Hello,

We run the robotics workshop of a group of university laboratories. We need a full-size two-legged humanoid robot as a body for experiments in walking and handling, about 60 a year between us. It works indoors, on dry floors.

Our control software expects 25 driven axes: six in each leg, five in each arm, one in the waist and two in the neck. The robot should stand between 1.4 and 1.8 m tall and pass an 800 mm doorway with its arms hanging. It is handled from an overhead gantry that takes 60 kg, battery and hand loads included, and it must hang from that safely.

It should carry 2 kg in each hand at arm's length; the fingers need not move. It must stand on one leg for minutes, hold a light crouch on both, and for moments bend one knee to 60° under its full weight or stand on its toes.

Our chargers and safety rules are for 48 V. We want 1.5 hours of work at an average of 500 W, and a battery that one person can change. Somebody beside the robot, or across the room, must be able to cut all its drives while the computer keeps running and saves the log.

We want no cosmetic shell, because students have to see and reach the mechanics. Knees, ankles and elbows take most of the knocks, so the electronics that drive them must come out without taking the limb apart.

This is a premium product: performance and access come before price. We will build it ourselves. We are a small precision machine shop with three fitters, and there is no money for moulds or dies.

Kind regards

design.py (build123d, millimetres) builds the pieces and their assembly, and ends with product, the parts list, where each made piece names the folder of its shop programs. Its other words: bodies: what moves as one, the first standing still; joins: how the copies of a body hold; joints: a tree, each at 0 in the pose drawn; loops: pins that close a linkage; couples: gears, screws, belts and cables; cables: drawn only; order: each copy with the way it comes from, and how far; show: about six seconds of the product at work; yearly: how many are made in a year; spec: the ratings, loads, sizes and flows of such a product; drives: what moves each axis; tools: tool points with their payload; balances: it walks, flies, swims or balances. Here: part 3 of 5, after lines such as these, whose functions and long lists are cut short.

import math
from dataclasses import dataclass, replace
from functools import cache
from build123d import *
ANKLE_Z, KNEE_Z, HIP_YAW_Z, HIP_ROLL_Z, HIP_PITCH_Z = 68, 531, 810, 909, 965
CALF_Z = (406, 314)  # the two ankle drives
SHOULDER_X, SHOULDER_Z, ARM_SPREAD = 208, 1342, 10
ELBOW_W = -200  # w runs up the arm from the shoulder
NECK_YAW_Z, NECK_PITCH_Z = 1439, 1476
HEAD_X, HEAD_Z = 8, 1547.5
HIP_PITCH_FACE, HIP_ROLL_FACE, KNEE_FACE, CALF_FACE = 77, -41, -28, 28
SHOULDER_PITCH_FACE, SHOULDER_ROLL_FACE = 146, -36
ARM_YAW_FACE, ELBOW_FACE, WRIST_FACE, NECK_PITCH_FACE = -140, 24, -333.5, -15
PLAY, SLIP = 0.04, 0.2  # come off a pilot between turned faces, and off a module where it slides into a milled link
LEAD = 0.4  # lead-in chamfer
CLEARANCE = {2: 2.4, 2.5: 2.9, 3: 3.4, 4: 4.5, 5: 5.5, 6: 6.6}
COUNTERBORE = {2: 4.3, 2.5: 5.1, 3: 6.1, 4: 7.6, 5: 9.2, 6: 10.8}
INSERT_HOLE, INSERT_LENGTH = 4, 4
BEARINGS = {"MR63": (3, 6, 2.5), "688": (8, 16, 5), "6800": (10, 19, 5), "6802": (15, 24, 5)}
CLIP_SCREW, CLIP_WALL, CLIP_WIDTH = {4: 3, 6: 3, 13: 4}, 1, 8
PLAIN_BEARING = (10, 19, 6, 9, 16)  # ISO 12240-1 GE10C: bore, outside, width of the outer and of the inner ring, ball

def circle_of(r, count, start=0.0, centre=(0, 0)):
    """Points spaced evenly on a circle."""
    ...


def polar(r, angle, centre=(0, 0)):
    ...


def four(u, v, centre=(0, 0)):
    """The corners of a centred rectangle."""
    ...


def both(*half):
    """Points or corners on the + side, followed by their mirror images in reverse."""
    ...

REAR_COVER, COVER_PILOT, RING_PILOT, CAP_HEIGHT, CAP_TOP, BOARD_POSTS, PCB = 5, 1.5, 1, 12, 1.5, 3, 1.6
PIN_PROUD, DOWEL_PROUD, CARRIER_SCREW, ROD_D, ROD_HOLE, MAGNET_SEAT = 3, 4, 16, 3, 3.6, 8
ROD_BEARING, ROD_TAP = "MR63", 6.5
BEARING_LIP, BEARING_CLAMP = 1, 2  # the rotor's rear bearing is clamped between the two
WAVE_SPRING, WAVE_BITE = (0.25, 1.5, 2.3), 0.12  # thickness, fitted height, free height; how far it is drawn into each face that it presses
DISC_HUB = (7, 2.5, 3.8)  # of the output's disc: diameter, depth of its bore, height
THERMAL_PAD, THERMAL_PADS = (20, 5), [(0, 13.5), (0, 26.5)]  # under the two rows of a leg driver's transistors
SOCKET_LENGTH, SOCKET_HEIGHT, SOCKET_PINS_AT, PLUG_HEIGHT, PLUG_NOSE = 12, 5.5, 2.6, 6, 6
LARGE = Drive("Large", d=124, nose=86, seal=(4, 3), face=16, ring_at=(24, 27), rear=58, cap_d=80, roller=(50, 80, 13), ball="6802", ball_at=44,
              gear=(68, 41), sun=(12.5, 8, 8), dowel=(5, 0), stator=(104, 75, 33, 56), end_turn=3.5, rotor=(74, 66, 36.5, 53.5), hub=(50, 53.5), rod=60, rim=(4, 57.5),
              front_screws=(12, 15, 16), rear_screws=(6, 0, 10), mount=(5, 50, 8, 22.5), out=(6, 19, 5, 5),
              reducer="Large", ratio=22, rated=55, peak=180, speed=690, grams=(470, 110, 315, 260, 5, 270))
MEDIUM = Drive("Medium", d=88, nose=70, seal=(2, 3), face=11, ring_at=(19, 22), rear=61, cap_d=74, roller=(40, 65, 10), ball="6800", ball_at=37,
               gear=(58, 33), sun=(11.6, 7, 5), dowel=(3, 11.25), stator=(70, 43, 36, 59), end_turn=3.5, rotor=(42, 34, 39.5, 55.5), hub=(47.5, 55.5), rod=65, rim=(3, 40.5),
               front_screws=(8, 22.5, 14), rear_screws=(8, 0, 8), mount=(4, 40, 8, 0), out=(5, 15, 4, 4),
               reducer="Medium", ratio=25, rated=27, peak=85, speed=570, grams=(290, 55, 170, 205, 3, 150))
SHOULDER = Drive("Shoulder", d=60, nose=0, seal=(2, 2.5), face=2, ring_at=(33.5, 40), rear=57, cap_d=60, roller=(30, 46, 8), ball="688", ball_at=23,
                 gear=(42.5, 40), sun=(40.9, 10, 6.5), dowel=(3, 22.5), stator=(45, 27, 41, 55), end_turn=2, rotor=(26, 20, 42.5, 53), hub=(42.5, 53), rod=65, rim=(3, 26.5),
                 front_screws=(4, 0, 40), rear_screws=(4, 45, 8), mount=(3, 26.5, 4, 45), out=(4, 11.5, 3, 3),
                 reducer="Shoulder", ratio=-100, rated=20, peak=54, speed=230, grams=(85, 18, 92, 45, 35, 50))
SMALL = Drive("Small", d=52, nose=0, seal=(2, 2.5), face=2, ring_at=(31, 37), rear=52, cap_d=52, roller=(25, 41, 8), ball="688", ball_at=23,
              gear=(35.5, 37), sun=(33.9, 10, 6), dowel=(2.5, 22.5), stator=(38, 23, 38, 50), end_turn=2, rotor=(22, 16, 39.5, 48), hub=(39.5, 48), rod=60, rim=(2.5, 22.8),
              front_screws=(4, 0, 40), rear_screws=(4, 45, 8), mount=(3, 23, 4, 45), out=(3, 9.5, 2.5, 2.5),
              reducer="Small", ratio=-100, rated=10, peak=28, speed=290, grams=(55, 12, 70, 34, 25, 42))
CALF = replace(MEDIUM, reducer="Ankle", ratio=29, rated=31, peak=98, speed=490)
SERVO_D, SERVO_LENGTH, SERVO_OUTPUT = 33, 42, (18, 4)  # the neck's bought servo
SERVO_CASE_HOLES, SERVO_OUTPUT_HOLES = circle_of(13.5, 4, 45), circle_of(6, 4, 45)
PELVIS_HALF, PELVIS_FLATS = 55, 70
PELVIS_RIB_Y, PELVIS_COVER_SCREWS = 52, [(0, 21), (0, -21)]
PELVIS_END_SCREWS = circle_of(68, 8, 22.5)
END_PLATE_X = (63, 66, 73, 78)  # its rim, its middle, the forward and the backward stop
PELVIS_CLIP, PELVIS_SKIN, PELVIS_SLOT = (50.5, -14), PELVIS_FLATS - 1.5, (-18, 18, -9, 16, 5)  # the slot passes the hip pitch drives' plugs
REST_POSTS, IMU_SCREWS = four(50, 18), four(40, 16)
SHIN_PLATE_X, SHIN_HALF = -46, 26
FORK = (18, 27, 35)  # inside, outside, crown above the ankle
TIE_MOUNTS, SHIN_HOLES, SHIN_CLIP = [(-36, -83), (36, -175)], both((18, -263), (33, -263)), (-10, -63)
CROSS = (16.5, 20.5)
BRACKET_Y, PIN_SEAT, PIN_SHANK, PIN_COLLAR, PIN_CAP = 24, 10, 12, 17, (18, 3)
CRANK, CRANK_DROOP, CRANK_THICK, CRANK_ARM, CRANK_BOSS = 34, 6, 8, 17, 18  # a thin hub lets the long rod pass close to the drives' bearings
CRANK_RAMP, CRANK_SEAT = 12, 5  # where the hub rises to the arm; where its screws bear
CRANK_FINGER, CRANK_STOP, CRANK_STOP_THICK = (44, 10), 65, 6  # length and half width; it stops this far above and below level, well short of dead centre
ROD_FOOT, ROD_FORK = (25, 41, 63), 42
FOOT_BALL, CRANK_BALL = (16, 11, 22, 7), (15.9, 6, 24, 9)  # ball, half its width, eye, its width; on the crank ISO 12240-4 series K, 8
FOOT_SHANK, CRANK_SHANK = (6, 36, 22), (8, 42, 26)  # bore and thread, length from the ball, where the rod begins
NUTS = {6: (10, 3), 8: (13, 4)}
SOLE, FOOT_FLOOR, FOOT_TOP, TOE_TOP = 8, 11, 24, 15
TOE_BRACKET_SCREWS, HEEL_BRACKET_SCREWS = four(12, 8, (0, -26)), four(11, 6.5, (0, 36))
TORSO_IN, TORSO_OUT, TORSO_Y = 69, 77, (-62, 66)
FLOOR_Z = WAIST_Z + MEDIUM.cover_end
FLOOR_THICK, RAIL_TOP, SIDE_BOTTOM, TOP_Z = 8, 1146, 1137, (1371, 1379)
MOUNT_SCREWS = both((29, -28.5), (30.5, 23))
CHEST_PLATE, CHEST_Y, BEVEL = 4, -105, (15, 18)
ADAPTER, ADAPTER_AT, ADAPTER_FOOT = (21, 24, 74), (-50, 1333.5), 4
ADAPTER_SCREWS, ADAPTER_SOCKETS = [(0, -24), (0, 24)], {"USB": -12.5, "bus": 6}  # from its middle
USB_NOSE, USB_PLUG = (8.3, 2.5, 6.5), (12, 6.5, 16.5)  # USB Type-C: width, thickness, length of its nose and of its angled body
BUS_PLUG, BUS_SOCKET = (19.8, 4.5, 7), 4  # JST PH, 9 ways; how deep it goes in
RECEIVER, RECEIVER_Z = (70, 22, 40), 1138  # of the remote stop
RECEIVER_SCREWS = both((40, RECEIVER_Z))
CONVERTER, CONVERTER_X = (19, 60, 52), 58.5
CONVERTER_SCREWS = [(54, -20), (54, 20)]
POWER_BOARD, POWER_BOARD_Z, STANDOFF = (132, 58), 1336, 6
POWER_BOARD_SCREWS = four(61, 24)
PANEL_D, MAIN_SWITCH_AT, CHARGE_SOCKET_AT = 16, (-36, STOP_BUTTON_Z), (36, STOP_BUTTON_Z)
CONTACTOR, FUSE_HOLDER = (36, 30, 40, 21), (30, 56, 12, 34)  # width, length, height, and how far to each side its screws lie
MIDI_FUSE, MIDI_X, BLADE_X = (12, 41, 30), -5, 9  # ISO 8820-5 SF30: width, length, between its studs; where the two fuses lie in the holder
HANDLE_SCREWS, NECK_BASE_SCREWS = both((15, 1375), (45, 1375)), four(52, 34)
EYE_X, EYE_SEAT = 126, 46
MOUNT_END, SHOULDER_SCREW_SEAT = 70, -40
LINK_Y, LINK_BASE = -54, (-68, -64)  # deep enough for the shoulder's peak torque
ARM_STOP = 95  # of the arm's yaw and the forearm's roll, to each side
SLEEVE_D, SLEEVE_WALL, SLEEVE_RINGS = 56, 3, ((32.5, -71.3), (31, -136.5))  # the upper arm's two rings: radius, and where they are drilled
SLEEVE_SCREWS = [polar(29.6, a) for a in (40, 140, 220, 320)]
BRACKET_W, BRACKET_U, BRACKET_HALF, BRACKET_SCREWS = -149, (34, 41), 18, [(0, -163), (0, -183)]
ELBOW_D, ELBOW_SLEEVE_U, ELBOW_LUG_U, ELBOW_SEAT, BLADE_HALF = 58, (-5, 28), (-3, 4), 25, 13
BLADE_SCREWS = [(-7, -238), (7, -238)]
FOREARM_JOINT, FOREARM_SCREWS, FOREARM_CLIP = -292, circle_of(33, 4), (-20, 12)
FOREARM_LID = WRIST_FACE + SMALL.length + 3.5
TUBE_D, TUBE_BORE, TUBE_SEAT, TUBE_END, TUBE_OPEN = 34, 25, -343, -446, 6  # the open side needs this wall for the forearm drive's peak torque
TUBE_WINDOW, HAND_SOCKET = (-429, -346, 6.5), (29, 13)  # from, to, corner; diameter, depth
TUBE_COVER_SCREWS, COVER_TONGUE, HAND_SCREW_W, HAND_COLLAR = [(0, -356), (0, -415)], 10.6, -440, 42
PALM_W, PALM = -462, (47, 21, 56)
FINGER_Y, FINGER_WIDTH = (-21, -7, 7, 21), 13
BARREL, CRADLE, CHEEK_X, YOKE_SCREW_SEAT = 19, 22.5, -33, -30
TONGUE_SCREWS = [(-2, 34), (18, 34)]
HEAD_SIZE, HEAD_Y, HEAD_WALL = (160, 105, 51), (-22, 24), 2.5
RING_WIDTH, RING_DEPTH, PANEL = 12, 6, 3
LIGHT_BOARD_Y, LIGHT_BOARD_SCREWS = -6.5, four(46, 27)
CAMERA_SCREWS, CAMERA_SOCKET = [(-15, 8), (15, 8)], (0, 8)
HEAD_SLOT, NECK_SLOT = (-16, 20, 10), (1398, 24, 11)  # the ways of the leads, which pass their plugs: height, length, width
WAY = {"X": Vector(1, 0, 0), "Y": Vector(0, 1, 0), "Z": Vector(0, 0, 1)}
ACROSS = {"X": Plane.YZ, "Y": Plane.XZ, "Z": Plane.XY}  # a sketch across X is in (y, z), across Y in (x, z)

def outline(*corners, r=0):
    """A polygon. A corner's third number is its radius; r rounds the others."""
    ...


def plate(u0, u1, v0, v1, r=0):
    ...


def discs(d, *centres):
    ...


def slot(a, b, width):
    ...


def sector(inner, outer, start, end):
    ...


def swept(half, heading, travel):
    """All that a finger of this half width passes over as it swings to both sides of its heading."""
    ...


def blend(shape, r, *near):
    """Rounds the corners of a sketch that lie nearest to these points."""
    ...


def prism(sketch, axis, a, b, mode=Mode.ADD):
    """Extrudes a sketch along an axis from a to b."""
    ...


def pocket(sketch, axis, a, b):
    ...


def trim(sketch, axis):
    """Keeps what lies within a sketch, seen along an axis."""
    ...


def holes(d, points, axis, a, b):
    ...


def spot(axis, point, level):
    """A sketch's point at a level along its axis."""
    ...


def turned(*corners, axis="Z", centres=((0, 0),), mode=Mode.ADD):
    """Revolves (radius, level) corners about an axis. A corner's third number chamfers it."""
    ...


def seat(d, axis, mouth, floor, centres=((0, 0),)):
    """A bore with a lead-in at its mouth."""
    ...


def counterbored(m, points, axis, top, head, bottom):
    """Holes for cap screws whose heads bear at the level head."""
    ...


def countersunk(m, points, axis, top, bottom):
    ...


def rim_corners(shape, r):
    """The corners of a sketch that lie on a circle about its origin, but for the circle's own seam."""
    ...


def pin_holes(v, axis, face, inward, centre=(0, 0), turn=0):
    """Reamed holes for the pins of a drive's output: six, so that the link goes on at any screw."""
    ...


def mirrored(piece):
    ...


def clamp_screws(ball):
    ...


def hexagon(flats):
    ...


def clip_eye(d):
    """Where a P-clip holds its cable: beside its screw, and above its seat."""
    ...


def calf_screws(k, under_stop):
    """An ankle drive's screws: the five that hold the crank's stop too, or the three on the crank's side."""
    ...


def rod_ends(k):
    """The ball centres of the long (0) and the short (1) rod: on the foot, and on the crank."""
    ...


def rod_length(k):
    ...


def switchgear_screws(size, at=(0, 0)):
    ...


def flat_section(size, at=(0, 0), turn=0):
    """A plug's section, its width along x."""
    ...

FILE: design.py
def make_bus_adapter():
    """Stands on two feet on the torso's side, with both its sockets between them; x runs outward from there."""
    width, depth, height = ADAPTER
    with BuildPart() as part:
        prism(plate(-depth / 2, depth / 2, -height / 2, height / 2, 1), "X", ADAPTER_FOOT, width)
        prism(discs(8, *ADAPTER_SCREWS), "X", 0, ADAPTER_FOOT)
        for s in (1, -1):
            pocket(plate(8, width - 4, -33, 11, 1.5), "Y", s * depth / 2, s * (depth / 2 - 0.5))
        holes(3, ADAPTER_SCREWS, "X", 0, 9)
        for size, z, deep in ((USB_NOSE, ADAPTER_SOCKETS["USB"], USB_NOSE[2]), (BUS_PLUG, ADAPTER_SOCKETS["bus"], BUS_SOCKET)):
            pocket(flat_section(size, (0, z), 90), "X", ADAPTER_FOOT, ADAPTER_FOOT + deep)
    return part.part


def make_usb_plug():
    """Its shoulder is z = 0; its lead leaves sideways at the far end."""
    with BuildPart() as part:
        prism(flat_section(USB_NOSE), "Z", -USB_NOSE[2], 0)
        prism(flat_section(USB_PLUG), "Z", 0, USB_PLUG[2])
    return part.part


def make_adapter_plug():
    with BuildPart() as part:
        prism(flat_section(BUS_PLUG), "Z", -BUS_SOCKET, BUS_PLUG[2] - BUS_SOCKET)
    return part.part


def make_stop_receiver():
    """Lies under the computer, behind the plastic of the chest cover"""
    (width, depth, height), back = RECEIVER, TORSO_Y[0] - CHEST_PLATE
    with BuildPart() as part:
        prism(plate(-width / 2, width / 2, RECEIVER_Z - height / 2, RECEIVER_Z + height / 2, 3), "Y", back - depth, back)
        prism(slot(*RECEIVER_SCREWS, 10), "Y", back - 2, back)
        holes(CLEARANCE[3], RECEIVER_SCREWS, "Y", back - 2, back)
    return part.part


def make_converter():
    width, depth, height = CONVERTER
    with BuildPart() as part:
        prism(plate(CONVERTER_X - width / 2, CONVERTER_X + width / 2, -depth / 2, depth / 2, 1), "Z", FLOOR_Z - height, FLOOR_Z)
        holes(3, CONVERTER_SCREWS, "Z", FLOOR_Z, FLOOR_Z - 8)
        prism(discs(3.8, *four(width / 2 - 3, depth / 2 - 3, (CONVERTER_X, 0))), "Z", FLOOR_Z - height - 1.5, FLOOR_Z - height)  # the heads of its lid's screws
    return part.part


def switchgear(size):
    """A block that hangs by a flange under the torso's top."""
    width, length, height, _ = size
    with BuildPart() as part:
        prism(slot(*switchgear_screws(size), 12), "Z", -3, 0)
        prism(plate(-width / 2, width / 2, -length / 2, length / 2, 5), "Z", -height, 0)
        holes(CLEARANCE[4], switchgear_screws(size), "Z", -3, 0)
    return part.part


def make_contactor():
    with BuildPart() as part:
        add(switchgear(CONTACTOR))
        prism(discs(7, (0, -8), (0, 8)), "Z", -CONTACTOR[2] - 5, -CONTACTOR[2])
    return part.part


def make_fuse_holder():
    """With a MIDI fuse on two M5 studs, and a mini blade fuse that is fed from the battery's stud."""
    (width, length, between), base = MIDI_FUSE, -FUSE_HOLDER[2]
    with BuildPart() as part:
        add(switchgear(FUSE_HOLDER))
        with Locations((MIDI_X, 0, base)):
            Box(width, length, 1, align=(Align.CENTER, Align.CENTER, Align.MAX))
            Box(width, 16, 8, align=(Align.CENTER, Align.CENTER, Align.MAX))
        for stud in ((MIDI_X, between / 2), (MIDI_X, -between / 2)):
            prism(Pos(*stud) * hexagon(8), "Z", base - 7, base - 1)
            prism(discs(5, stud), "Z", base - 10, base - 7)
        prism(plate(BLADE_X - 2, BLADE_X + 2, -5.5, 5.5, 0.5), "Z", base - 9, base)
    return part.part


def make_stop_button():
    with BuildPart() as part:
        turned((0, -30), (11, -30), (11, 0), (14.5, 0), (14.5, 6), (9, 6), (9, 14), (20, 14), (20, 20), (14, 25), (0, 26))
    return part.part


def make_main_switch():
    with BuildPart() as part:
        turned((0, -20), (PANEL_D / 2, -20), (PANEL_D / 2, 0), (9, 0), (9, 1.5, 0.5), (6, 1.5), (6, 1), (0, 1))
    return part.part


def make_charge_socket():
    with BuildPart() as part:
        turned((0, -12), (PANEL_D / 2, -12), (PANEL_D / 2, 0), (9.5, 0), (9.5, 2), (PANEL_D / 2, 2), (PANEL_D / 2, 7), (6.3, 7), (6.3, -2), (0, -2))
    return part.part


def make_panel_nut():
    with BuildPart() as part:
        prism(hexagon(19) - discs(PANEL_D), "Z", 0, 3)
    return part.part


def make_power_board():
    width, height = POWER_BOARD
    with BuildPart() as part:
        prism(plate(-width / 2, width / 2, -height / 2, height / 2, 2), "Z", 0, PCB)
        holes(3.2, POWER_BOARD_SCREWS, "Z", 0, PCB)
    return part.part


# ---------------------------------------------------------------- shoulder


@cache
def make_left_shoulder_mount():
    """A windowed sleeve for the pitch drive, with the boss for a lifting eye; x runs out from the torso's side."""
    face, r = SHOULDER_PITCH_FACE - SHOULDER.face - TORSO_OUT, SHOULDER.d / 2 + 2.5
    eye = EYE_X - TORSO_OUT
    with BuildPart() as part:
        prism(blend(discs(2 * r) + plate(-8, 8, 0, EYE_SEAT), 8.5, (8, 31), (-8, 31)), "X", 0, MOUNT_END)
        pocket(outline((0, 37), (eye - 9, 37, 4.2), (eye - 8, 50), (0, 50)), "Y", -40, 40)
        pocket(outline((eye + 9, 50), (eye + 9, 33, 4.2), (MOUNT_END + 5, 33), (MOUNT_END + 5, 50)), "Y", -40, 40)
        prism(plate(-36, 36, -35, 37, 5), "X", 0, 8)
        for start, end in ((165, 200), (245, 265)):
            prism(sector(26, r, start, end), "X", MOUNT_END, MOUNT_END + 9)  # the stops
        seat(SHOULDER.d, "X", 0, face)
        holes(44, [(0, 0)], "X", face, MOUNT_END)
        pocket(plate(24, 62, -22, 22, 9), "Y", -40, 40)
        pocket(plate(0, 40, -8.5, 8.5), "X", 0, 11)  # the plug's way
        countersunk(3, SHOULDER.mount_holes(), "X", MOUNT_END, face)
        holes(5, MOUNT_SCREWS, "X", 0, 8)
        holes(8, [(eye, 0)], "Z", EYE_SEAT, 25)
        holes(2.2, [(MOUNT_END - 4.5, 0)], "Y", -40, -20)
    return part.part


def make_right_shoulder_mount():
    return mirrored(make_left_shoulder_mount())

@cache
def make_left_shoulder_yoke():
    """From the pitch output to a ring round the roll drive (origin on the roll axis). The window lets the driver through."""
    face, wall, neck = SHOULDER_PITCH_FACE - SHOULDER_X, SHOULDER_ROLL_FACE + SHOULDER.face, 21
    ring = discs(70) - plate(33, 40, -20, 20)
    with BuildPart() as part:
        prism(ring, "Y", -28, neck)
        prism(blend(ring + plate(-49, 0, -neck, neck), 8.5, (-28, neck), (-28, -neck)), "Y", -neck, neck)
        prism(blend(ring + outline((-49, -4), (-49, 4), (-20, 24), (-20, -24)), 5.5, (-31, 16), (-31, -16)), "Y", -28, -neck)  # the gusset
        holes(9, [(-38, 0)], "Y", -28, -neck)
        prism(discs(63), "Y", wall - SLEEVE_WALL, -28)
        prism(discs(40), "X", face, -49)
        prism(blend(discs(40) + plate(-4, 4, 0, 30), 2.2, (4, 19), (-4, 19)), "X", -56, -49)  # the stop lug
        seat(SHOULDER.d, "Y", neck, wall)
        holes(44, [(0, 0)], "Y", wall - SLEEVE_WALL, wall)
        pocket(plate(-17, 17, -18, 18, 5.5), "X", 0, 40)
        counterbored(4, SHOULDER.output_holes(), "X", -20, SHOULDER_SCREW_SEAT, face)
        pin_holes(SHOULDER, "X", face, 5)
        countersunk(3, SHOULDER.mount_holes(), "Y", wall - SLEEVE_WALL, wall)
    return part.part


def make_right_shoulder_yoke():
    return mirrored(make_left_shoulder_yoke())


# ---------------------------------------------------------------- arm (origin on the shoulder's roll axis)


def make_arm_link():
    """From the roll output down and back to the lid of the upper arm."""
    (bottom, top), back = LINK_BASE, SHOULDER_ROLL_FACE - 1.5
    with BuildPart() as part:
        prism(blend(discs(39) + plate(-9.5, 9.5, top, 0), 5.5, (9.5, -17), (-9.5, -17)), "Y", LINK_Y, back)
        prism(plate(-16, 16, top, -41), "Y", back, 16)
        prism(outline((back - 1, -42), (back - 1, -34), (back, -34), (back, -41, 5.2), (back + 7, -41), (back + 7, -42)), "X", -9.5, 9.5)
        pocket(outline((LINK_Y - 1, -51), (-33, top), (LINK_Y - 1, top)), "X", -20, 20)
        prism(discs(39), "Y", back, SHOULDER_ROLL_FACE)
        turned((0, top), (32.5, top), (32.5, bottom), ((SMALL.d - SLIP) / 2, bottom), ((SMALL.d - SLIP) / 2, bottom - 2, LEAD), (0, bottom - 2))
        pocket(plate(-4.5, 4.5, -48, -20, 3.2), "Y", LINK_Y, back + 12)
        pocket(plate(-20, 8, -58, -47, 5.2), "X", -20, 20)
        counterbored(4, SHOULDER.output_holes(), "Y", LINK_Y, LINK_Y + 4.5, SHOULDER_ROLL_FACE)
        pin_holes(SHOULDER, "Y", SHOULDER_ROLL_FACE, -5)
        holes(14, [(0, 0)], "Y", LINK_Y, LINK_Y + 1)
        holes(7, [(0, 0)], "Y", LINK_Y, LINK_Y + 2)
        holes(CLEARANCE[3], SLEEVE_SCREWS, "Z", bottom, top)
    return part.part


def make_upper_arm_sleeve():
    top, face, r = LINK_BASE[0], ARM_YAW_FACE + SMALL.face, SLEEVE_D / 2
    end, ((flange, high), (ring, low)) = face - SLEEVE_WALL, SLEEVE_RINGS
    with BuildPart() as part:
        turned((SMALL.d / 2, top, LEAD), (flange, top, LEAD), (flange, top - 6.5), (r, top - 6.5), (r, end + 9), (ring, end + 9), (ring, end, LEAD), (19, end), (19, face), (SMALL.d / 2, face))
        pocket(plate(-12.5, 12.5, end + 10, top - 8, 5.5), "Y", -40, 40)
        pocket(plate(-11, 11, end + 10, top - 4, 3.2), "X", -40, 40)
        prism((discs(60) - discs(38) - swept(BRACKET_HALF, 0, ARM_STOP)) & plate(-40, 0, -12, 12), "Z", end, BRACKET_W + 1)  # the elbow bracket's stop
        for s in (1, -1):
            holes(2.2, [*both((17, high)), (17, low)], "Y", s * 40, s * 23)
            holes(3, [(0, high)], "Y", s * 40, s * 23)
        holes(3, [(0, low)], "X", -40, -23)  # for a cable clip
        holes(3, SLEEVE_SCREWS, "Z", top, top - 6.5)
        countersunk(3, SMALL.mount_holes(), "Z", end, face)
    return part.part


def make_elbow_bracket():
    """From the upper arm's yaw output, round the outside of the elbow, to the elbow's output."""
    (inner, outer), half, top = BRACKET_U, BRACKET_HALF, ARM_YAW_FACE - 2
    with BuildPart() as part:
        prism(outline((-half, top), (outer - 16, top, 3), (outer, top - 16, 3), (outer, ELBOW_W - half), (inner, ELBOW_W - half), (inner, BRACKET_W - 12, 5.5), (inner - 12, BRACKET_W, 5.5),
                      (-half, BRACKET_W)), "Y", -half, half)
        trim(discs(2 * half) + plate(0, outer, -half, half), "Z")
        trim(discs(2 * half, (0, ELBOW_W)) + plate(-half, half, ELBOW_W, top), "X")
        prism(discs(SMALL.flange_d), "Z", top, ARM_YAW_FACE)
        prism(discs(SMALL.flange_d, (0, ELBOW_W)), "X", ELBOW_FACE, inner)
        counterbored(3, SMALL.output_holes(), "Z", BRACKET_W, BRACKET_W + 3.5, ARM_YAW_FACE)
        pin_holes(SMALL, "Z", ARM_YAW_FACE, -5)
        counterbored(3, SMALL.output_holes((0, ELBOW_W)), "X", outer, outer - 3, ELBOW_FACE)
        pin_holes(SMALL, "X", ELBOW_FACE, 5, (0, ELBOW_W))
        holes(3, BRACKET_SCREWS, "X", outer, inner - 6)
    return part.part


def make_elbow_sleeve():
    """Holds the elbow drive. The forearm's blade lies in a groove of its lug, whose walls take the elbow's torque."""
    lug, groove = BLADE_HALF + 4, BLADE_HALF + 0.05
    (inner, outer), face, centre = ELBOW_SLEEVE_U, ELBOW_FACE - SMALL.face, (0, ELBOW_W)
    with BuildPart() as part:
        prism(discs(ELBOW_D, centre), "X", inner, outer)
        prism(blend(discs(ELBOW_D, centre) + plate(-lug, lug, ELBOW_W - 45, ELBOW_W, 2), 5.5, (lug, ELBOW_W - 24), (-lug, ELBOW_W - 24)), "X", inner, ELBOW_LUG_U[1])
        pocket(plate(-groove, groove, ELBOW_W - 55, ELBOW_W - 28, 2.2), "X", inner, ELBOW_LUG_U[0])
        prism(Pos(*centre) * sector(24, 29, 262, 278), "X", outer, outer + 11)  # the stop
        seat(SMALL.d, "X", inner, face, [centre])
        holes(38, [centre], "X", face, outer)
        pocket(plate(1, 15, ELBOW_W - 17, ELBOW_W + 17, 5.5), "Y", -40, 40)
        counterbored(3, SMALL.mount_holes(centre), "X", outer, ELBOW_SEAT, face)
        for s in (1, -1):
            holes(3, [(ELBOW_SEAT, ELBOW_W)], "Y", s * 30, s * 21.5)  # the rear one holds a cable clip
        holes(CLEARANCE[4], BLADE_SCREWS, "X", *ELBOW_LUG_U)
    return part.part


def forearm_flange():
    lugs = [slot((0.8 * x, 0.8 * y), (x, y), 7) for x, y in FOREARM_SCREWS]
    flange = discs(61) + lugs
    return blend(flange, 2.2, *rim_corners(flange, 30.5))


def make_forearm_link():
    """A blade from the elbow sleeve, on the cup that covers the back of the forearm drive."""
    lid, r = FOREARM_LID - 3, SLEEVE_D / 2
    with BuildPart() as part:
        turned((0, lid + 3), (30, lid + 3), (30, lid - 0.5), (r, lid - 0.5), (r, FOREARM_JOINT), (SMALL.d / 2, FOREARM_JOINT), (SMALL.d / 2, lid), (0, lid))
        prism(forearm_flange(), "Z", FOREARM_JOINT, FOREARM_JOINT + 3)
        seat(SMALL.d, "Z", FOREARM_JOINT, lid)
        prism(plate(ELBOW_LUG_U[0] - 6, ELBOW_LUG_U[0], -BLADE_HALF, BLADE_HALF), "Z", lid + 3, ELBOW_W - 31)
        pocket(plate(-13, 13, lid - 15, lid - 1, 3.2), "Y", -40, 40)
        holes(CLEARANCE[3], FOREARM_SCREWS, "Z", FOREARM_JOINT, FOREARM_JOINT + 3)
        holes(4, BLADE_SCREWS, "X", ELBOW_LUG_U[0] - 6, ELBOW_LUG_U[0])
        holes(3, [(FOREARM_CLIP[0], s * FOREARM_CLIP[1]) for s in (1, -1)], "Z", FOREARM_LID, lid)  # the rear one holds a cable clip
    return part.part


def make_forearm_sleeve():
    face, r = WRIST_FACE + SMALL.face, SLEEVE_D / 2
    end = face - SLEEVE_WALL
    with BuildPart() as part:
        turned((SMALL.d / 2, FOREARM_JOINT), (r, FOREARM_JOINT), (r, end + 10), (30, end + 10), (30, end, 1), (19, end), (19, face), (SMALL.d / 2, face))
        prism(forearm_flange(), "Z", FOREARM_JOINT - 5, FOREARM_JOINT)
        seat(SMALL.d, "Z", FOREARM_JOINT, face)
        prism(sector(23, 29, -20, 20), "Z", end, end - 5.5)  # the tube's stop
        pocket(plate(-15, 15, end + 11, FOREARM_JOINT - 7, 4.2), "Y", -40, 40)
        holes(3, FOREARM_SCREWS, "Z", FOREARM_JOINT - 5, FOREARM_JOINT)
        countersunk(3, SMALL.mount_holes(), "Z", end, face)
    return part.part


def make_forearm_tube():
    r, collar, ends = TUBE_D / 2, HAND_COLLAR / 2, (20 + ARM_STOP, 340 - ARM_STOP)
    socket, floor = HAND_SOCKET[0] / 2, TUBE_END + HAND_SOCKET[1]
    with BuildPart() as part:
        turned((0, WRIST_FACE), (r, WRIST_FACE, LEAD), (r, -336), (collar, -336), (collar, -345), (r, -345), (r, -429), (collar, -429), (collar, TUBE_END, LEAD),
               (socket, TUBE_END, LEAD), (socket, floor), (TUBE_BORE / 2, floor), (TUBE_BORE / 2, TUBE_SEAT), (0, TUBE_SEAT))
        prism(blend(discs(HAND_COLLAR) + sector(r, 27, *ends), 2.2, *(polar(collar, a) for a in ends)), "Z", -336, -340)  # the stop lug
        pocket(plate(TUBE_OPEN, 40, *TUBE_WINDOW), "Y", -30, 30)
        holes(CLEARANCE[3], SMALL.output_holes(), "Z", WRIST_FACE, TUBE_SEAT)
        pin_holes(SMALL, "Z", WRIST_FACE, -5)
        for s in (1, -1):
            pocket(slot((-1, -363), (-1, -405), 6.5), "Y", s * (r - 1.5), s * collar)
            holes(CLEARANCE[3], TUBE_COVER_SCREWS + [(0, HAND_SCREW_W)], "Y", 0, s * collar)
            holes(COUNTERBORE[3], [(0, HAND_SCREW_W)], "Y", s * (collar - 3.5), s * collar)
            holes(2.2, both((12, -342.5), (14, HAND_SCREW_W)), "Y", s * 30, s * 12)
            holes(2.2, [(-12.5, -350), (-12.5, -421)], "Y", s * 30, s * 8)
    return part.part


def make_forearm_cover():
    """Closes the side of the tube, where a hand's controller would lie. It is sunk along both edges."""
    bottom, top, corner = TUBE_WINDOW
    with BuildPart() as part:
        prism(discs(TUBE_D + 1) - discs(TUBE_D - 6), "Z", -420, top - 2)
        for _, w in TUBE_COVER_SCREWS:
            prism(discs(TUBE_D), "Z", w - 4, w + 4)
        trim(plate(TUBE_OPEN, 40, bottom, top - 1, corner), "Y")
        pocket((discs(TUBE_D + 3) - discs(TUBE_D - 2)) & plate(TUBE_OPEN + 1.5, 14, -30, 30), "Z", -412, -355)
        for _, w in TUBE_COVER_SCREWS:
            prism(plate(-4.5, 12, -COVER_TONGUE, COVER_TONGUE) & discs(TUBE_BORE - 0.5), "Z", w - 4, w + 4)
            for s in (1, -1):
                holes(INSERT_HOLE, [(0, w)], "Y", s * COVER_TONGUE, s * 5)
    return part.part


def finger():
    """The two curled outer links of a finger, from the knuckle to the tip."""
    return outline((26.5, -494), (14, -522, 24), (-20, -522, 6), (-20, -509.5, 6), (6, -509.5, 12), (15, -489))


def make_hand():
    """A passive hand with four curled fingers and a thumb."""
    (width, height, depth), spigot = PALM, HAND_SOCKET[0] / 2 - 0.15
    ends = [(1.5 + s * (width - height) / 2, PALM_W) for s in (1, -1)]
    with BuildPart() as part:
        prism(slot(*ends, height), "Y", -depth / 2, depth / 2)
        fillet(part.edges().filter_by(Plane.XZ), 2.5)
        prism(slot(*ends, height - 7), "Y", -depth / 2 - 1, depth / 2 + 1)
        turned((0, TUBE_END + 12), (spigot, TUBE_END + 12, 1), (spigot, TUBE_END), (18.5, TUBE_END), (20, PALM_W + 5), (0, PALM_W + 5))
        for y in FINGER_Y:
            for shape, half in ((slot((14, -468), (21.5, -490), 14.5), FINGER_WIDTH / 2), (finger(), FINGER_WIDTH / 2 - 0.5)):
                with BuildPart() as link:
                    prism(shape, "Y", y - half, y + half)
                    fillet(link.edges().filter_by(Plane.XZ), 2)
        with BuildPart() as thumb:
            prism(outline((-9, -466), (-15, -482, 20), (-15.5, -495, 5.5), (-27.5, -495, 5.5), (-27, -480, 30), (-20, -464)), "Y", -8, 8)
            fillet(thumb.edges().filter_by(Plane.XZ), 3.5)
        for s in (1, -1):
            holes(INSERT_HOLE, [(0, HAND_SCREW_W)], "Y", s * HAND_SOCKET[0] / 2, s * 6)
    return part.part


# ---------------------------------------------------------------- neck and head


def lead_slot(z, length, width):
    return slot(*both(((length - width) / 2, z)), width)


def make_neck_base():
    """A hood over the loudspeaker, under the drum that holds the yaw servo."""
    floor, face = TOP_Z[1], NECK_YAW_Z - SERVO_OUTPUT[1]
    rows = [(floor, 65, 45, 22), (1392, 65, 45, 22), (1404, 60, 42, 22), (1415, 50, 34, 22)]  # height, half width, half depth, corner
    with BuildPart() as part:
        loft([Pos(0, 0, z) * plate(-x, x, -y, y, r) for z, x, y, r in rows])
        prism(discs(60), "Z", 1410, face + 3)
        prism(sector(24, 30, -50, 50), "Z", face + 3, face + 7)  # the stop
        pocket(plate(-49, 49, floor + 3, 1404, 5), "Y", -60, -22)
        for s in (1, -1):
            prism(outline((-20, floor), (-44, floor), (-44, 1398), (-33, 1421), (-5, 1421), (-5, 1410), (-20, 1410)), "X", s * 28, s * 31)
        pocket(plate(-42, 42, -19, 28, 12), "Z", floor, 1408)
        holes(SERVO_D + 0.4, [(0, 0)], "Z", floor, face)
        holes(SERVO_OUTPUT[0] + 1.5, [(0, 0)], "Z", face, face + 3)
        pocket(lead_slot(*NECK_SLOT), "Y", 20, 60)
        holes(4, [(0, 1392)], "Y", -25, -15)
        countersunk(2.5, SERVO_CASE_HOLES, "Z", face + 3, face)
        counterbored(4, NECK_BASE_SCREWS, "Z", 1420, floor + 3, floor)
    return part.part


def make_loudspeaker():
    with BuildPart() as part:
        prism(slot((-14, 0), (14, 0), 20), "Y", -7, 0)
        pocket(slot((-14, 0), (14, 0), 16), "Y", -7, -5.5)
        prism(discs(7), "Y", -6.5, -5.5)
    return part.part


def make_neck_yoke():
    """From the yaw servo's output to a cheek on the pitch servo's; origin on the pitch axis."""
    foot = NECK_YAW_Z - NECK_PITCH_Z
    with BuildPart() as part:
        prism(blend(discs(35) + plate(-26, 4, -22, 22), 4.2, (4, 17), (4, -17)), "Z", -CRADLE, -5)
        trim(outline(*both((18, -CRADLE), (22, -11), (22, 0))), "X")
        pocket(plate(4, 30, -BARREL + 0.5, 0), "Y", -30, 30)
        prism(discs(35), "X", CHEEK_X, NECK_PITCH_FACE)
        prism(blend(discs(35) + plate(-22, 22, -11, -5), 2.2, (17, -5), (-17, -5)), "X", -26, NECK_PITCH_FACE)
        holes(2 * BARREL + 1, [(0, 0)], "X", NECK_PITCH_FACE, 30)
        prism(blend(discs(35) + plate(-28, 0, -4, 4), 3.2, (-17, 4), (-17, -4)), "Z", foot, -CRADLE)
        pocket(plate(-40, -21, foot + 3.5, -CRADLE, 3.2), "Y", -10, 10)  # leaves the stop lug
        counterbored(3, SERVO_OUTPUT_HOLES, "Z", -15, YOKE_SCREW_SEAT, foot)
        counterbored(3, SERVO_OUTPUT_HOLES, "X", CHEEK_X, NECK_PITCH_FACE - 10, NECK_PITCH_FACE)
    return part.part


def make_head_bracket():
    """A barrel round the pitch servo, with a tongue that stands up into the head."""
    face = NECK_PITCH_FACE + SERVO_OUTPUT[1]
    with BuildPart() as part:
        prism(discs(2 * BARREL) + outline(*both(polar(BARREL, 45), (BARREL * math.tan(math.radians(22.5)), BARREL))), "X", face - 3, 29)
        prism(plate(HEAD_X - 18, HEAD_X + 18, BARREL, 42), "Y", -3, 3)
        seat(SERVO_D + SLIP, "X", 29, face)
        holes(SERVO_OUTPUT[0] + 1.5, [(0, 0)], "X", face - 3, face)
        countersunk(2.5, SERVO_CASE_HOLES, "X", face - 3, face)
        holes(4, TONGUE_SCREWS, "Y", -3, 3)
    return part.part


def head_outline(inset):
    width, height, corner = HEAD_SIZE
    return plate(inset - width / 2, width / 2 - inset, inset - height / 2, height / 2 - inset, corner - inset)


def tongue_screws():
    return [(x - HEAD_X, z + NECK_PITCH_Z - HEAD_Z) for x, z in TONGUE_SCREWS]


def make_head_shell():
    (front, back), bottom = HEAD_Y, -HEAD_SIZE[1] / 2
    with BuildPart() as part:
        prism(head_outline(0), "Y", front, back)
        fillet(part.edges().group_by(Axis.Y)[-1], 12)
        with BuildPart(mode=Mode.SUBTRACT) as room:
            prism(head_outline(HEAD_WALL + 1), "Y", front, back - HEAD_WALL)
            fillet(room.edges().group_by(Axis.Y)[-1], 9)
        pocket(head_outline(1), "Y", front, front + RING_DEPTH - 2)
        prism(plate(-20, 20, bottom + 1, -26), "Y", 3, back - 8)
        prism(plate(-20, 20, bottom + 12, -26), "Y", 3, back - 1)
        pocket(plate(-18.3, 18.3, -3.3, 3), "Z", bottom, bottom + 5)
        prism(discs(9, *LIGHT_BOARD_SCREWS), "Y", LIGHT_BOARD_Y, back - 1)
        holes(INSERT_HOLE, LIGHT_BOARD_SCREWS, "Y", LIGHT_BOARD_Y, LIGHT_BOARD_Y + 8)
        counterbored(4, tongue_screws(), "Y", back, 17, 3)
        holes(CLEARANCE[3], CAMERA_SCREWS, "Y", back - HEAD_WALL, back)
        pocket(lead_slot(*HEAD_SLOT), "Y", back - HEAD_WALL, back)
        pocket(lead_slot(CAMERA_SOCKET[1], 17, 9), "Y", back - HEAD_WALL, back)  # the camera is plugged from outside
    return part.part


def make_light_ring():
    """An opal band with a rebate for the face panel, and a seam at the bottom."""
    front = HEAD_Y[0] - 2
    with BuildPart() as part:
        prism(head_outline(1.2) - head_outline(RING_WIDTH + 3.5), "Y", front, front + RING_DEPTH)
        pocket(head_outline(RING_WIDTH + 0.8), "Y", front, front + PANEL)
        pocket(plate(-23.5, -22.5, -60, -30), "Y", front, front + 2)
    return part.part


def make_face_panel():
    with BuildPart() as part:
        prism(head_outline(RING_WIDTH + 1), "Y", HEAD_Y[0] - 2, HEAD_Y[0] - 2 + PANEL)
    return part.part


def make_light_board():
    with BuildPart() as part:
        prism(head_outline(4.5) - plate(-34, 34, -18, 22, 6), "Z", 0, PCB)
        holes(3.2, LIGHT_BOARD_SCREWS, "Z", 0, PCB)
    return part.part


def make_depth_camera():
    """Looks through the tinted panel"""
    back = HEAD_Y[1] - HEAD_WALL
    with BuildPart() as part:
        prism(plate(-30, 30, -5, 19, 5), "Y", back - 28, back)
        prism(discs(10, (-18, 7), (0, 7), (18, 7)), "Y", back - 30, back - 28)
        holes(3, CAMERA_SCREWS, "Y", back, back - 7)
        pocket(flat_section(USB_NOSE, CAMERA_SOCKET), "Y", back, back - USB_NOSE[2])
    return part.part


def flipped(place):
    """The place on the right side that answers to one on the left."""
    plane = Plane(place)
    o, x, z = plane.origin, plane.x_dir, plane.z_dir
    return Plane((-o.X, o.Y, o.Z), x_dir=(x.X, -x.Y, -x.Z), z_dir=(-z.X, z.Y, z.Z)).location


# ---------------------------------------------------------------- where each copy goes, and in which order

PLACES, BODIES, JOINS, JOINTS, COUPLES, LOOPS, MOTORS, MODULES, CLIPS = {}, {"pelvis": []}, [], [], [], [], [], {}, {}
HERE = Location()
# Every screw in metal goes in with medium threadlocker, which also seals the holes through the output flanges


def way(word):
    """ "-Y" as a vector."""
    return WAY[word[1]] * (1 if word[0] == "+" else -1)


def facing(word, point, level):
    """A place at a sketch's point, with its z along the way named."""
    return Plane(spot(word[1], point, level), x_dir=ACROSS[word[1]].x_dir, z_dir=way(word)).location


def frame(origin, x, z):
    return Plane(origin, x_dir=x, z_dir=z).location


class Stage:
    """What is put together in one run of steps. It is described for the left side; side = -1 gives the right."""

    def __init__(self, name, body, origin=HERE, side=1):
        self.name, self.body, self.origin, self.side, self.steps = name, body, origin, side, []

    def aside(self, name, body=None, origin=HERE):
        return Stage(name, body or self.body, self.origin * origin, self.side)

    def place(self, local):
        return self.origin * local if self.side > 0 else flipped(self.origin * local)

    def point(self, *local):
        x, y, z = (self.origin * Pos(*local)).position
        return [round(self.side * x, 3), round(y, 3), round(z, 3)]

    def direction(self, local):
        local = way(local) if isinstance(local, str) else Vector(local)
        x, y, z = ((self.origin * Pos(local)).position - self.origin.position).normalized()
        return [round(self.side * x, 6), round(y, 6), round(z, 6)]

    def copy(self, piece, local=HERE, body=None, turn=False):
        """turn: the piece is the same front and back, so the right side takes it turned round."""
        PLACES.setdefault(piece, []).append(self.place(local) * (Rot(0, 0, 180) if turn and self.side < 0 else HERE))
        name = f"{piece}-{len(PLACES[piece])}"
        BODIES.setdefault(body or self.body, []).append(name)
        return name

    def step(self, names, source=None, travel=0):
        self.steps.append({"put": names, **({"from": self.direction(source), "travel": travel} if source is not None else {})})
        return names

    def put(self, piece, source=None, travel=0, local=HERE, body=None, turn=False):
        return self.step([self.copy(piece, local, body, turn)], source, travel)[0]

    def several(self, piece, source, points, level, travel, body=None):
        return self.step([self.copy(piece, facing(source, p, level), body) for p in points], source, travel)

    def screws(self, kind, size, source, points, level, body=None, deep=2):
        return self.several(f"{kind} screw {size}", source, points, level, float(size.partition("x")[2]) + deep, body)

    def take(self, group, source=None, travel=0):
        self.steps.append({"group": group.name, "steps": group.steps})
        self.step(["@" + group.name], source, travel)

    def bearing(self, number, local, source, travel, outer_body, inner_body):
        names = [self.copy(f"Bearing {number} outer ring", local, outer_body), self.copy(f"Bearing {number} inner ring", local, inner_body)]
        return self.step(names, source, travel)


def clip(stage, name, d, source, point, level, eye, size=None, kind="Button"):
    """A P-clip whose eye lies the given way from its screw. Without a size it waits for the screw of the next clip."""
    place = frame(spot(source[1], point, level), (way(eye) if isinstance(eye, str) else Vector(eye)).cross(way(source)), way(source))
    stage.put(f"Cable clip {d}", source, 12, place)
    if size:
        stage.screws(kind, size, source, [point], level + 2 * CLIP_WALL * sum(way(source)))
    CLIPS[name, stage.side] = stage.body, Vector(stage.point(*(place * Pos(0, *clip_eye(d))).position))


def join(how, *pairs):
    JOINS.extend([a, b, how] for a, b in pairs)


def hinge(name, on, moves, at, axis, span=None):
    JOINTS.append({"name": name, "type": "hinge", "on": on, "moves": moves, "at": at, "axis": axis, **({"range": span} if span else {})})
    return JOINTS[-1]


def module(parent, v, joint, case, output, place, clock=0):
    """A joint module, built aside. joint: the hinge that it turns; clock: how far its output stands turned against its housing."""
    name, size = joint["name"], v.name
    clock *= parent.side
    rotor, turn = f"{name} rotor", Rot(0, 0, clock)
    g = Stage(f"{name} drive", case, parent.place(place))
    housing = g.put(f"{size} housing")
    g.put(f"{v.reducer} reducer ring", "-Z", 30)
    stator = g.put(f"{size} stator", "+Z", 30)
    spring, front = (f"Wave spring {v.ball}", "+Z", 20, Pos(0, 0, v.ball_at - WAVE_SPRING[1] - WAVE_BITE)), Pos(0, 0, v.ball_at)
    # Both rotor bearings are pressed on by their inner rings. The rear one is clamped in its cover and takes the wave generator's pull; the front one slides against the wave spring.
    spinner = g.aside(f"{name} rotor set", rotor)
    shaft = spinner.put(f"{size} rotor shaft")
    magnets = spinner.put(f"{size} magnet rotor", "-Z" if v.planetary else "+Z", 40)
    spinner.put(f"Bearing clamp {v.ball}", "+Z", 12, Pos(0, 0, v.rear_ball_at - BEARING_CLAMP), case)
    rear_inner = spinner.bearing(v.ball, Pos(0, 0, v.rear_ball_at), "+Z", 12, case, rotor)[1]
    steady = spinner.bearing(ROD_BEARING, Pos(0, 0, v.shaft_end - BEARINGS[ROD_BEARING][2]), "+Z", 6, rotor, output)[0]  # centres the encoder pin beside its disc
    rear = spinner.put(f"{size} rear cover", "+Z", 12, body=case)
    spinner.screws("Countersunk", "M2x8", "+Z", clamp_screws(v.ball), v.cover_end, case)
    if v.planetary:
        front_inner = spinner.bearing(v.ball, front, "-Z", 20, case, rotor)[1]
        g.put(*spring)
    g.take(spinner, "+Z", 50)
    g.screws("Button", f"M{v.rim[0]}x{v.rear_screws[2]}", "+Z", v.rear_holes, v.cover_end - 0.6 * v.rim[0])
    leads = g.put(f"{v.board.name} motor plug", "+Z", 8, Pos(0, 0, v.cover_end))
    sun = g.put(f"{v.reducer} reducer input", "-Z", 40, body=rotor)
    if v.planetary:
        carrier = g.put(f"{v.reducer} reducer output", "-Z", 40, turn, output)
    else:
        front_inner = g.bearing(v.ball, front, "-Z", 20, output, rotor)[1]
        cup = g.aside(f"{name} cup", output)
        carrier = cup.put(f"{v.reducer} reducer output", local=turn)
        cup.put(*spring)
        g.take(cup, "-Z", 40)
    roller = g.step([g.copy(f"{size} roller bearing outer ring"), g.copy(f"{size} roller bearing inner ring", body=output)], "-Z", 26)
    cover = g.put(f"{size} front cover", "-Z", 40)
    g.screws("Cap", f"M{v.rim[0]}x{v.front_screws[2]}", "-Z", v.front_holes, v.front_seat)
    seal = g.put(f"{size} output seal", "-Z", 12)
    flange = g.put(f"{size} output flange", "-Z", 26, turn, output)
    g.screws("Cap", f"M{v.out[2]}x{CARRIER_SCREW}", "-Z", circle_of(v.out[1], 3, 60 + clock), v.carrier_seat, output)
    rod = g.put(f"Encoder pin {v.rod}", "+Z", v.rod + 4, Pos(0, 0, v.rod_at), output)
    track = g.put("Rotor encoder magnet", "+Z", 14, Pos(0, 0, v.rotor_disc_at), rotor)
    if v.planetary:
        join("glue", *((pad, rear) for pad in g.several("Thermal pad", "+Z", THERMAL_PADS, v.cover_end, 12)))
    card = g.aside(f"{name} board")
    board = card.put(f"{v.board.name} driver board", local=Pos(0, 0, v.board_at))
    sockets = card.step([card.copy("Leg drive socket" if v.planetary else "Drive socket", socket_place(v, k)) for k in (0, 1)], "+Z", 8)
    phases = card.put(f"{v.board.name} motor socket", "+Z", 8, Pos(0, 0, v.board_at + PCB))
    g.take(card, "+Z", 12)
    g.put("Output encoder magnet", "+Z", 6, Pos(0, 0, v.output_disc_at), output)
    g.screws("Countersunk", "M2x6", "+Z", [(0, 0)], v.output_disc_at + DISC_HUB[2], output)
    g.put(f"{size} cap", "+Z", 15)
    g.screws("Cap", f"M{v.board.screw}x12", "+Z", v.board.posts, v.length - v.board.screw - 0.1)
    join("glue", (stator, housing), (magnets, shaft), (sun, shaft), (track, shaft), (leads, rear))
    join("press", (front_inner, shaft), (rear_inner, shaft), (steady, shaft), (seal, cover), (rod, flange), (roller[0], cover), (roller[1], flange))
    join("solder", *((socket, board) for socket in (*sockets, phases)))
    hinge(rotor, case, rotor, g.point(0, 0, 0), [c * (1 if joint["moves"] == output else -1) for c in joint["axis"]])
    COUPLES.append({"follows": rotor, "drive": name, "ratio": v.ratio, "between": [sun, carrier], "unit": True})
    g.drive, g.sockets, g.motor, g.ends = v, sockets, [stator, magnets], (0, 1)[:: parent.side]
    MODULES[name] = g
    return g


def powered(joint, motor, rated, peak, speed, **more):
    MOTORS.append({"joint": joint["name"], "by": motor, "rated": rated, "peak": peak, "speed": speed, "brake": False, **more})


def direct(parent, v, joint, case, output, place, clock=0):
    """A module that sits on its joint's axis."""
    g = module(parent, v, joint, case, output, place, clock)
    powered(joint, g.motor, v.rated, v.peak, v.speed)
    return g


def socket_place(v, k):
    return Rot(0, 0, 180 * k) * Pos(v.board.socket_at, 0, v.board_at + PCB)


def plug(stage, g, *which, angled=False):
    """Pushes harness plugs into a module's sockets. An angled one is lowered beside the cap first."""
    for k in (g.ends[k] for k in which):
        name, out = g.copy("Hip roll plug" if angled else f"{g.drive.board.name} harness plug", socket_place(g.drive, k)), g.direction((1 - 2 * k, 0, 0))
        path = [[(PLUG_NOSE + 0.3) * c for c in out], [20 * c for c in g.direction("+Z")]]
        stage.steps.append({"put": [name], **({"path": path} if angled else {"from": out, "travel": 14})})
        join("press", (name, g.sockets[k]))  # held by its sprung contacts, and pulled by hand


def build_pelvis(robot):
    pelvis = robot.aside("pelvis", origin=Pos(0, 0, HIP_PITCH_Z))
    pelvis.steps = robot.steps
    housing = pelvis.put("Pelvis housing")
    for side, hand in ((1, "left"), (-1, "right")):
        half = Stage(hand, "pelvis", pelvis.origin, side)
        half.steps = robot.steps
        joint = hinge(f"{hand} hip pitch", "pelvis", f"{hand} hip", half.point(HIP_PITCH_FACE, 0, 0), [1, 0, 0], [-110, 30])
        unit = half.aside(f"{hand} hip pitch unit")
        drive = direct(unit, LARGE, joint, "pelvis", f"{hand} hip", frame((HIP_PITCH_FACE, 0, 0), (0, 1, 0), (-1, 0, 0)))
        unit.take(drive)
        plug(unit, drive, 0)
        unit.put("Pelvis end plate" if side > 0 else "Right pelvis end plate", "+X", 30)
        unit.screws("Countersunk", "M5x12", "+X", [p for p in LARGE.mount_holes() if p[1] < 40], END_PLATE_X[1])
        unit.screws("Cap", "M5x12", "+X", [p for p in LARGE.mount_holes() if p[1] > 40], END_PLATE_X[1])
        half.take(unit, "+X", 60)
        half.screws("Button", "M4x16", "+X", PELVIS_END_SCREWS, END_PLATE_X[0])
        clip(half, "pelvis", 13, "+Y", PELVIS_CLIP, PELVIS_FLATS, "-Z", "M4x6")
    pelvis.put("Pelvis front cover", "-Y", 40)
    pelvis.screws("Cap", "M3x16", "-Y", PELVIS_COVER_SCREWS, -PELVIS_RIB_Y - 11)
    pelvis.put("Pelvis rear cover", "+Y", 40, Rot(0, 0, 180))
    upper, lower = PELVIS_COVER_SCREWS
    clip(pelvis, "left hip pitch", 6, "+Y", upper, PELVIS_SKIN, "+X")
    clip(pelvis, "right hip pitch", 6, "+Y", upper, PELVIS_SKIN + 2 * CLIP_WALL, "-X", "M3x25")
    clip(pelvis, "inertial unit", 4, "+Y", lower, PELVIS_SKIN, "-X", "M3x25")
    pelvis.put("Inertial unit", "-Z", 15, Pos(0, 0, -PELVIS_FLATS))
    pelvis.screws("Cap", "M3x8", "-Z", IMU_SCREWS, -PELVIS_FLATS - 2)
    pelvis.several("Rest post", "-Z", REST_POSTS, -PELVIS_FLATS, 10)

def build_shin(leg, hand):
    """The shin with both drives, cranks and rods, the cross and the foot."""
    body, cross_body, foot_body = f"{hand} shin", f"{hand} ankle cross", f"{hand} foot"
    g = leg.aside(f"{hand} lower leg", body)
    shin = g.put(f"{hand.title()} shin", local=Pos(0, 0, KNEE_Z))
    ankle = g.point(0, 0, ANKLE_Z)
    # Each range holds with the other axis at 0. All the roll is there from -25 to 35 of pitch, and 10 of it from -34 to 48; beyond, a crank meets its stop.
    pitch = hinge(f"{hand} ankle pitch", body, cross_body, ankle, [1, 0, 0], [-40, 50])
    roll = hinge(f"{hand} ankle roll", cross_body, foot_body, ankle, g.direction("-Y") if g.side > 0 else [0, 1, 0], [-25, 25])
    for (x, z), turn in zip(TIE_MOUNTS, (0, -45)):
        g.put("Tie mount", "-Y", 10, facing("-Y", (x, z + KNEE_Z), -SHIN_HALF) * Rot(0, 0, turn * g.side))
        g.screws("Button", "M3x6", "-Y", [(x, z + KNEE_Z)], -SHIN_HALF - 1)
    clip(g, "shin", 6, "-X", (SHIN_CLIP[0], SHIN_CLIP[1] + KNEE_Z), SHIN_PLATE_X, (0, -1, 1), "M3x8")
    cranks = []
    for k, (level, joint, other) in enumerate((("upper", pitch, roll), ("lower", roll, pitch))):
        crank_body, centre = f"{hand} {level} crank", Vector(0, CALF_FACE, CALF_Z[k])
        arm = Vector(rod_ends(k)[1].X, CALF_FACE, rod_ends(k)[1].Z) - centre
        crank = hinge(crank_body, body, crank_body, g.point(*centre), [0, 1, 0])
        place = frame(centre, (1, 0, 2 * k - 1), (0, -1, 0))
        drive = module(g, CALF, crank, body, crank_body, place, math.degrees(math.atan2(arm.Z, arm.X)) - (-45, 45)[k])
        # Both motors work both ankle axes: together for pitch, against each other for roll. Each is listed under one axis
        powered(joint, drive.motor, *ANKLE_RATINGS[k], **{"with": other["name"]})
        g.take(drive, "-Y", 70)
        plug(g, drive, *((0, 1), (0,))[k])
        g.put("Crank stop", "+Y", 10, frame((0, SHIN_HALF, CALF_Z[k]), (arm.X, 0, 0), (0, 1, 0)), turn=True)
        for under_stop, kind, size, seat_at in ((False, "Cap", "M4x12", CALF_FACE - MEDIUM.face + 4.5), (True, "Button", "M4x20", SHIN_HALF + CRANK_STOP_THICK)):
            g.screws(kind, size, "+Y", [(x, z + KNEE_Z) for x, z in calf_screws(k, under_stop)], seat_at)
        cranks.append((crank_body, frame(centre, arm, (0, 1, 0))))
    for crank_body, place in cranks:
        on_crank = g.aside(crank_body, crank_body, place)
        on_crank.steps = g.steps
        pinned = on_crank.aside(f"{crank_body} with pin")
        lever = pinned.put("Ankle crank", turn=True)
        join("press", (pinned.several("Crank pin", "+Z", [(CRANK, 0)], 0, CRANK_BOSS + 2)[0], lever))
        on_crank.take(pinned, "+Z", 15)
        on_crank.screws("Button", "M5x16", "+Z", MEDIUM.output_holes(), CRANK_SEAT, deep=10)

    def cap(stage, source, level):
        stage.several("Ankle cap", source, [(0, ANKLE_Z)], level * sum(way(source)), 20)
        stage.screws("Countersunk", "M5x12", source, [(0, ANKLE_Z)], (level + PIN_CAP[1]) * sum(way(source)), deep=16)

    foot = g.aside(f"{hand} foot and cross", foot_body)
    block, inner = foot.put("Ankle cross", local=Pos(0, 0, ANKLE_Z), body=cross_body), {}
    for source, half, holder in (("+X", CROSS[0], body), ("-X", CROSS[0], body), ("-Y", CROSS[1], foot_body), ("+Y", CROSS[1], foot_body)):
        if source == "-X":
            foot.several("Ankle spacer", source, [(0, ANKLE_Z)], 0, 30, body)
        place = facing(source, (0, ANKLE_Z), (half - PLAIN_BEARING[2] / 2) * sum(way(source)))
        outer, inner[source] = foot.step([foot.copy("Ankle bearing outer ring", place, cross_body), foot.copy("Ankle bearing inner ring", place, holder)], source, 12)
        join("press", (outer, block))
    for piece, source, back in (("Toe bracket", "-Y", "+Y"), ("Heel bracket", "+Y", "-Y")):
        post = foot.aside(f"{hand} {piece.lower()} with pin")
        bracket = post.put(piece)
        pin = post.put("Ankle pin", back, 25, facing(back, (0, ANKLE_Z), (BRACKET_Y + PIN_SEAT) * way(source).Y))
        cap(post, source, BRACKET_Y + PIN_SEAT)
        foot.take(post, source, 15)
        join("press", (pin, bracket), (pin, inner[source]))
    tray = foot.put("Foot", "-Z", 10)
    foot.screws("Cap", "M5x16", "-Z", TOE_BRACKET_SCREWS + HEEL_BRACKET_SCREWS, FOOT_TOP - 9)
    join("glue", (foot.put("Sole", "-Z", 10), tray))
    g.take(foot, "-Z", 45)
    g.put("Ankle shaft", "+X", 56, facing("-X", (0, ANKLE_Z), FORK[1]))
    cap(g, "-X", FORK[1] - PIN_CAP[1])

    for k, (crank_body, _) in enumerate(cranks):
        low, high = rod_ends(k)
        rod_body, along = crank_body.replace("crank", "rod"), (high - low).normalized()
        across = (WAY["X"] - along * along.X).normalized()
        rod = g.aside(rod_body, rod_body)
        reach = (high - low).length - rod_length(k) - FOOT_SHANK[2]
        rod.put(("Long ankle rod", "Short ankle rod")[k], local=frame(low + along * FOOT_SHANK[2], across, along))
        for piece, nut, centre, inward, start, eye, pin_way, holder in (("Foot rod end", "Lock nut", low, along, FOOT_SHANK[2] - NUTS[6][1], across, "X", foot_body),
                                                                        ("Crank rod end", "Crank lock nut", high, -along, reach - NUTS[8][1], along.cross(across), "Y", crank_body)):
            end = rod.aside(f"{rod_body} end {pin_way}")
            end.step([end.copy(piece, frame(centre, eye, inward)), end.copy(f"{piece} ball", frame(centre, WAY[pin_way], (0, 0, 1)), holder)])
            end.put(nut, inward, 24, frame(centre + inward * start, eye, inward))
            rod.take(end, -inward, 20)
        g.take(rod, "+Y", 30)
        g.several("Washer M5", "+Y", [(high.X, high.Z)], high.Y + CRANK_BALL[1], 4, crank_body)
        g.screws("Button", "M5x8", "+Y", [(high.X, high.Z)], high.Y + CRANK_BALL[1] + 1, crank_body)
        JOINTS.append({"name": rod_body, "type": "ball", "on": crank_body, "moves": rod_body, "at": g.point(*high), "axis": g.direction(-along)})
        LOOPS.append({"between": [rod_body, foot_body], "at": g.point(*low), "axis": [1, 0, 0], "type": "ball"})
    g.several("Heel shaft", "+X", [ROD_FOOT[1:]], -ROD_FORK, 2 * ROD_FORK + 2, foot_body)
    for source in ("+X", "-X"):
        g.several("Washer M4", source, [ROD_FOOT[1:]], ROD_FORK * way(source).X, 4, foot_body)
        g.screws("Button", "M4x6", source, [ROD_FOOT[1:]], (ROD_FORK + 0.8) * way(source).X, foot_body)
    return g


# both drives of a shin through their cranks onto the heel's levers, 1.22 to 1 in pitch and 0.74 to 1 in roll, less friction: rated, peak, speed.
# The controller holds the ankle to these also where the cranks have more leverage, so a rod carries 3.6 kN at most.
ANKLE_RATINGS = ((70, 220, 380), (42, 135, 600))
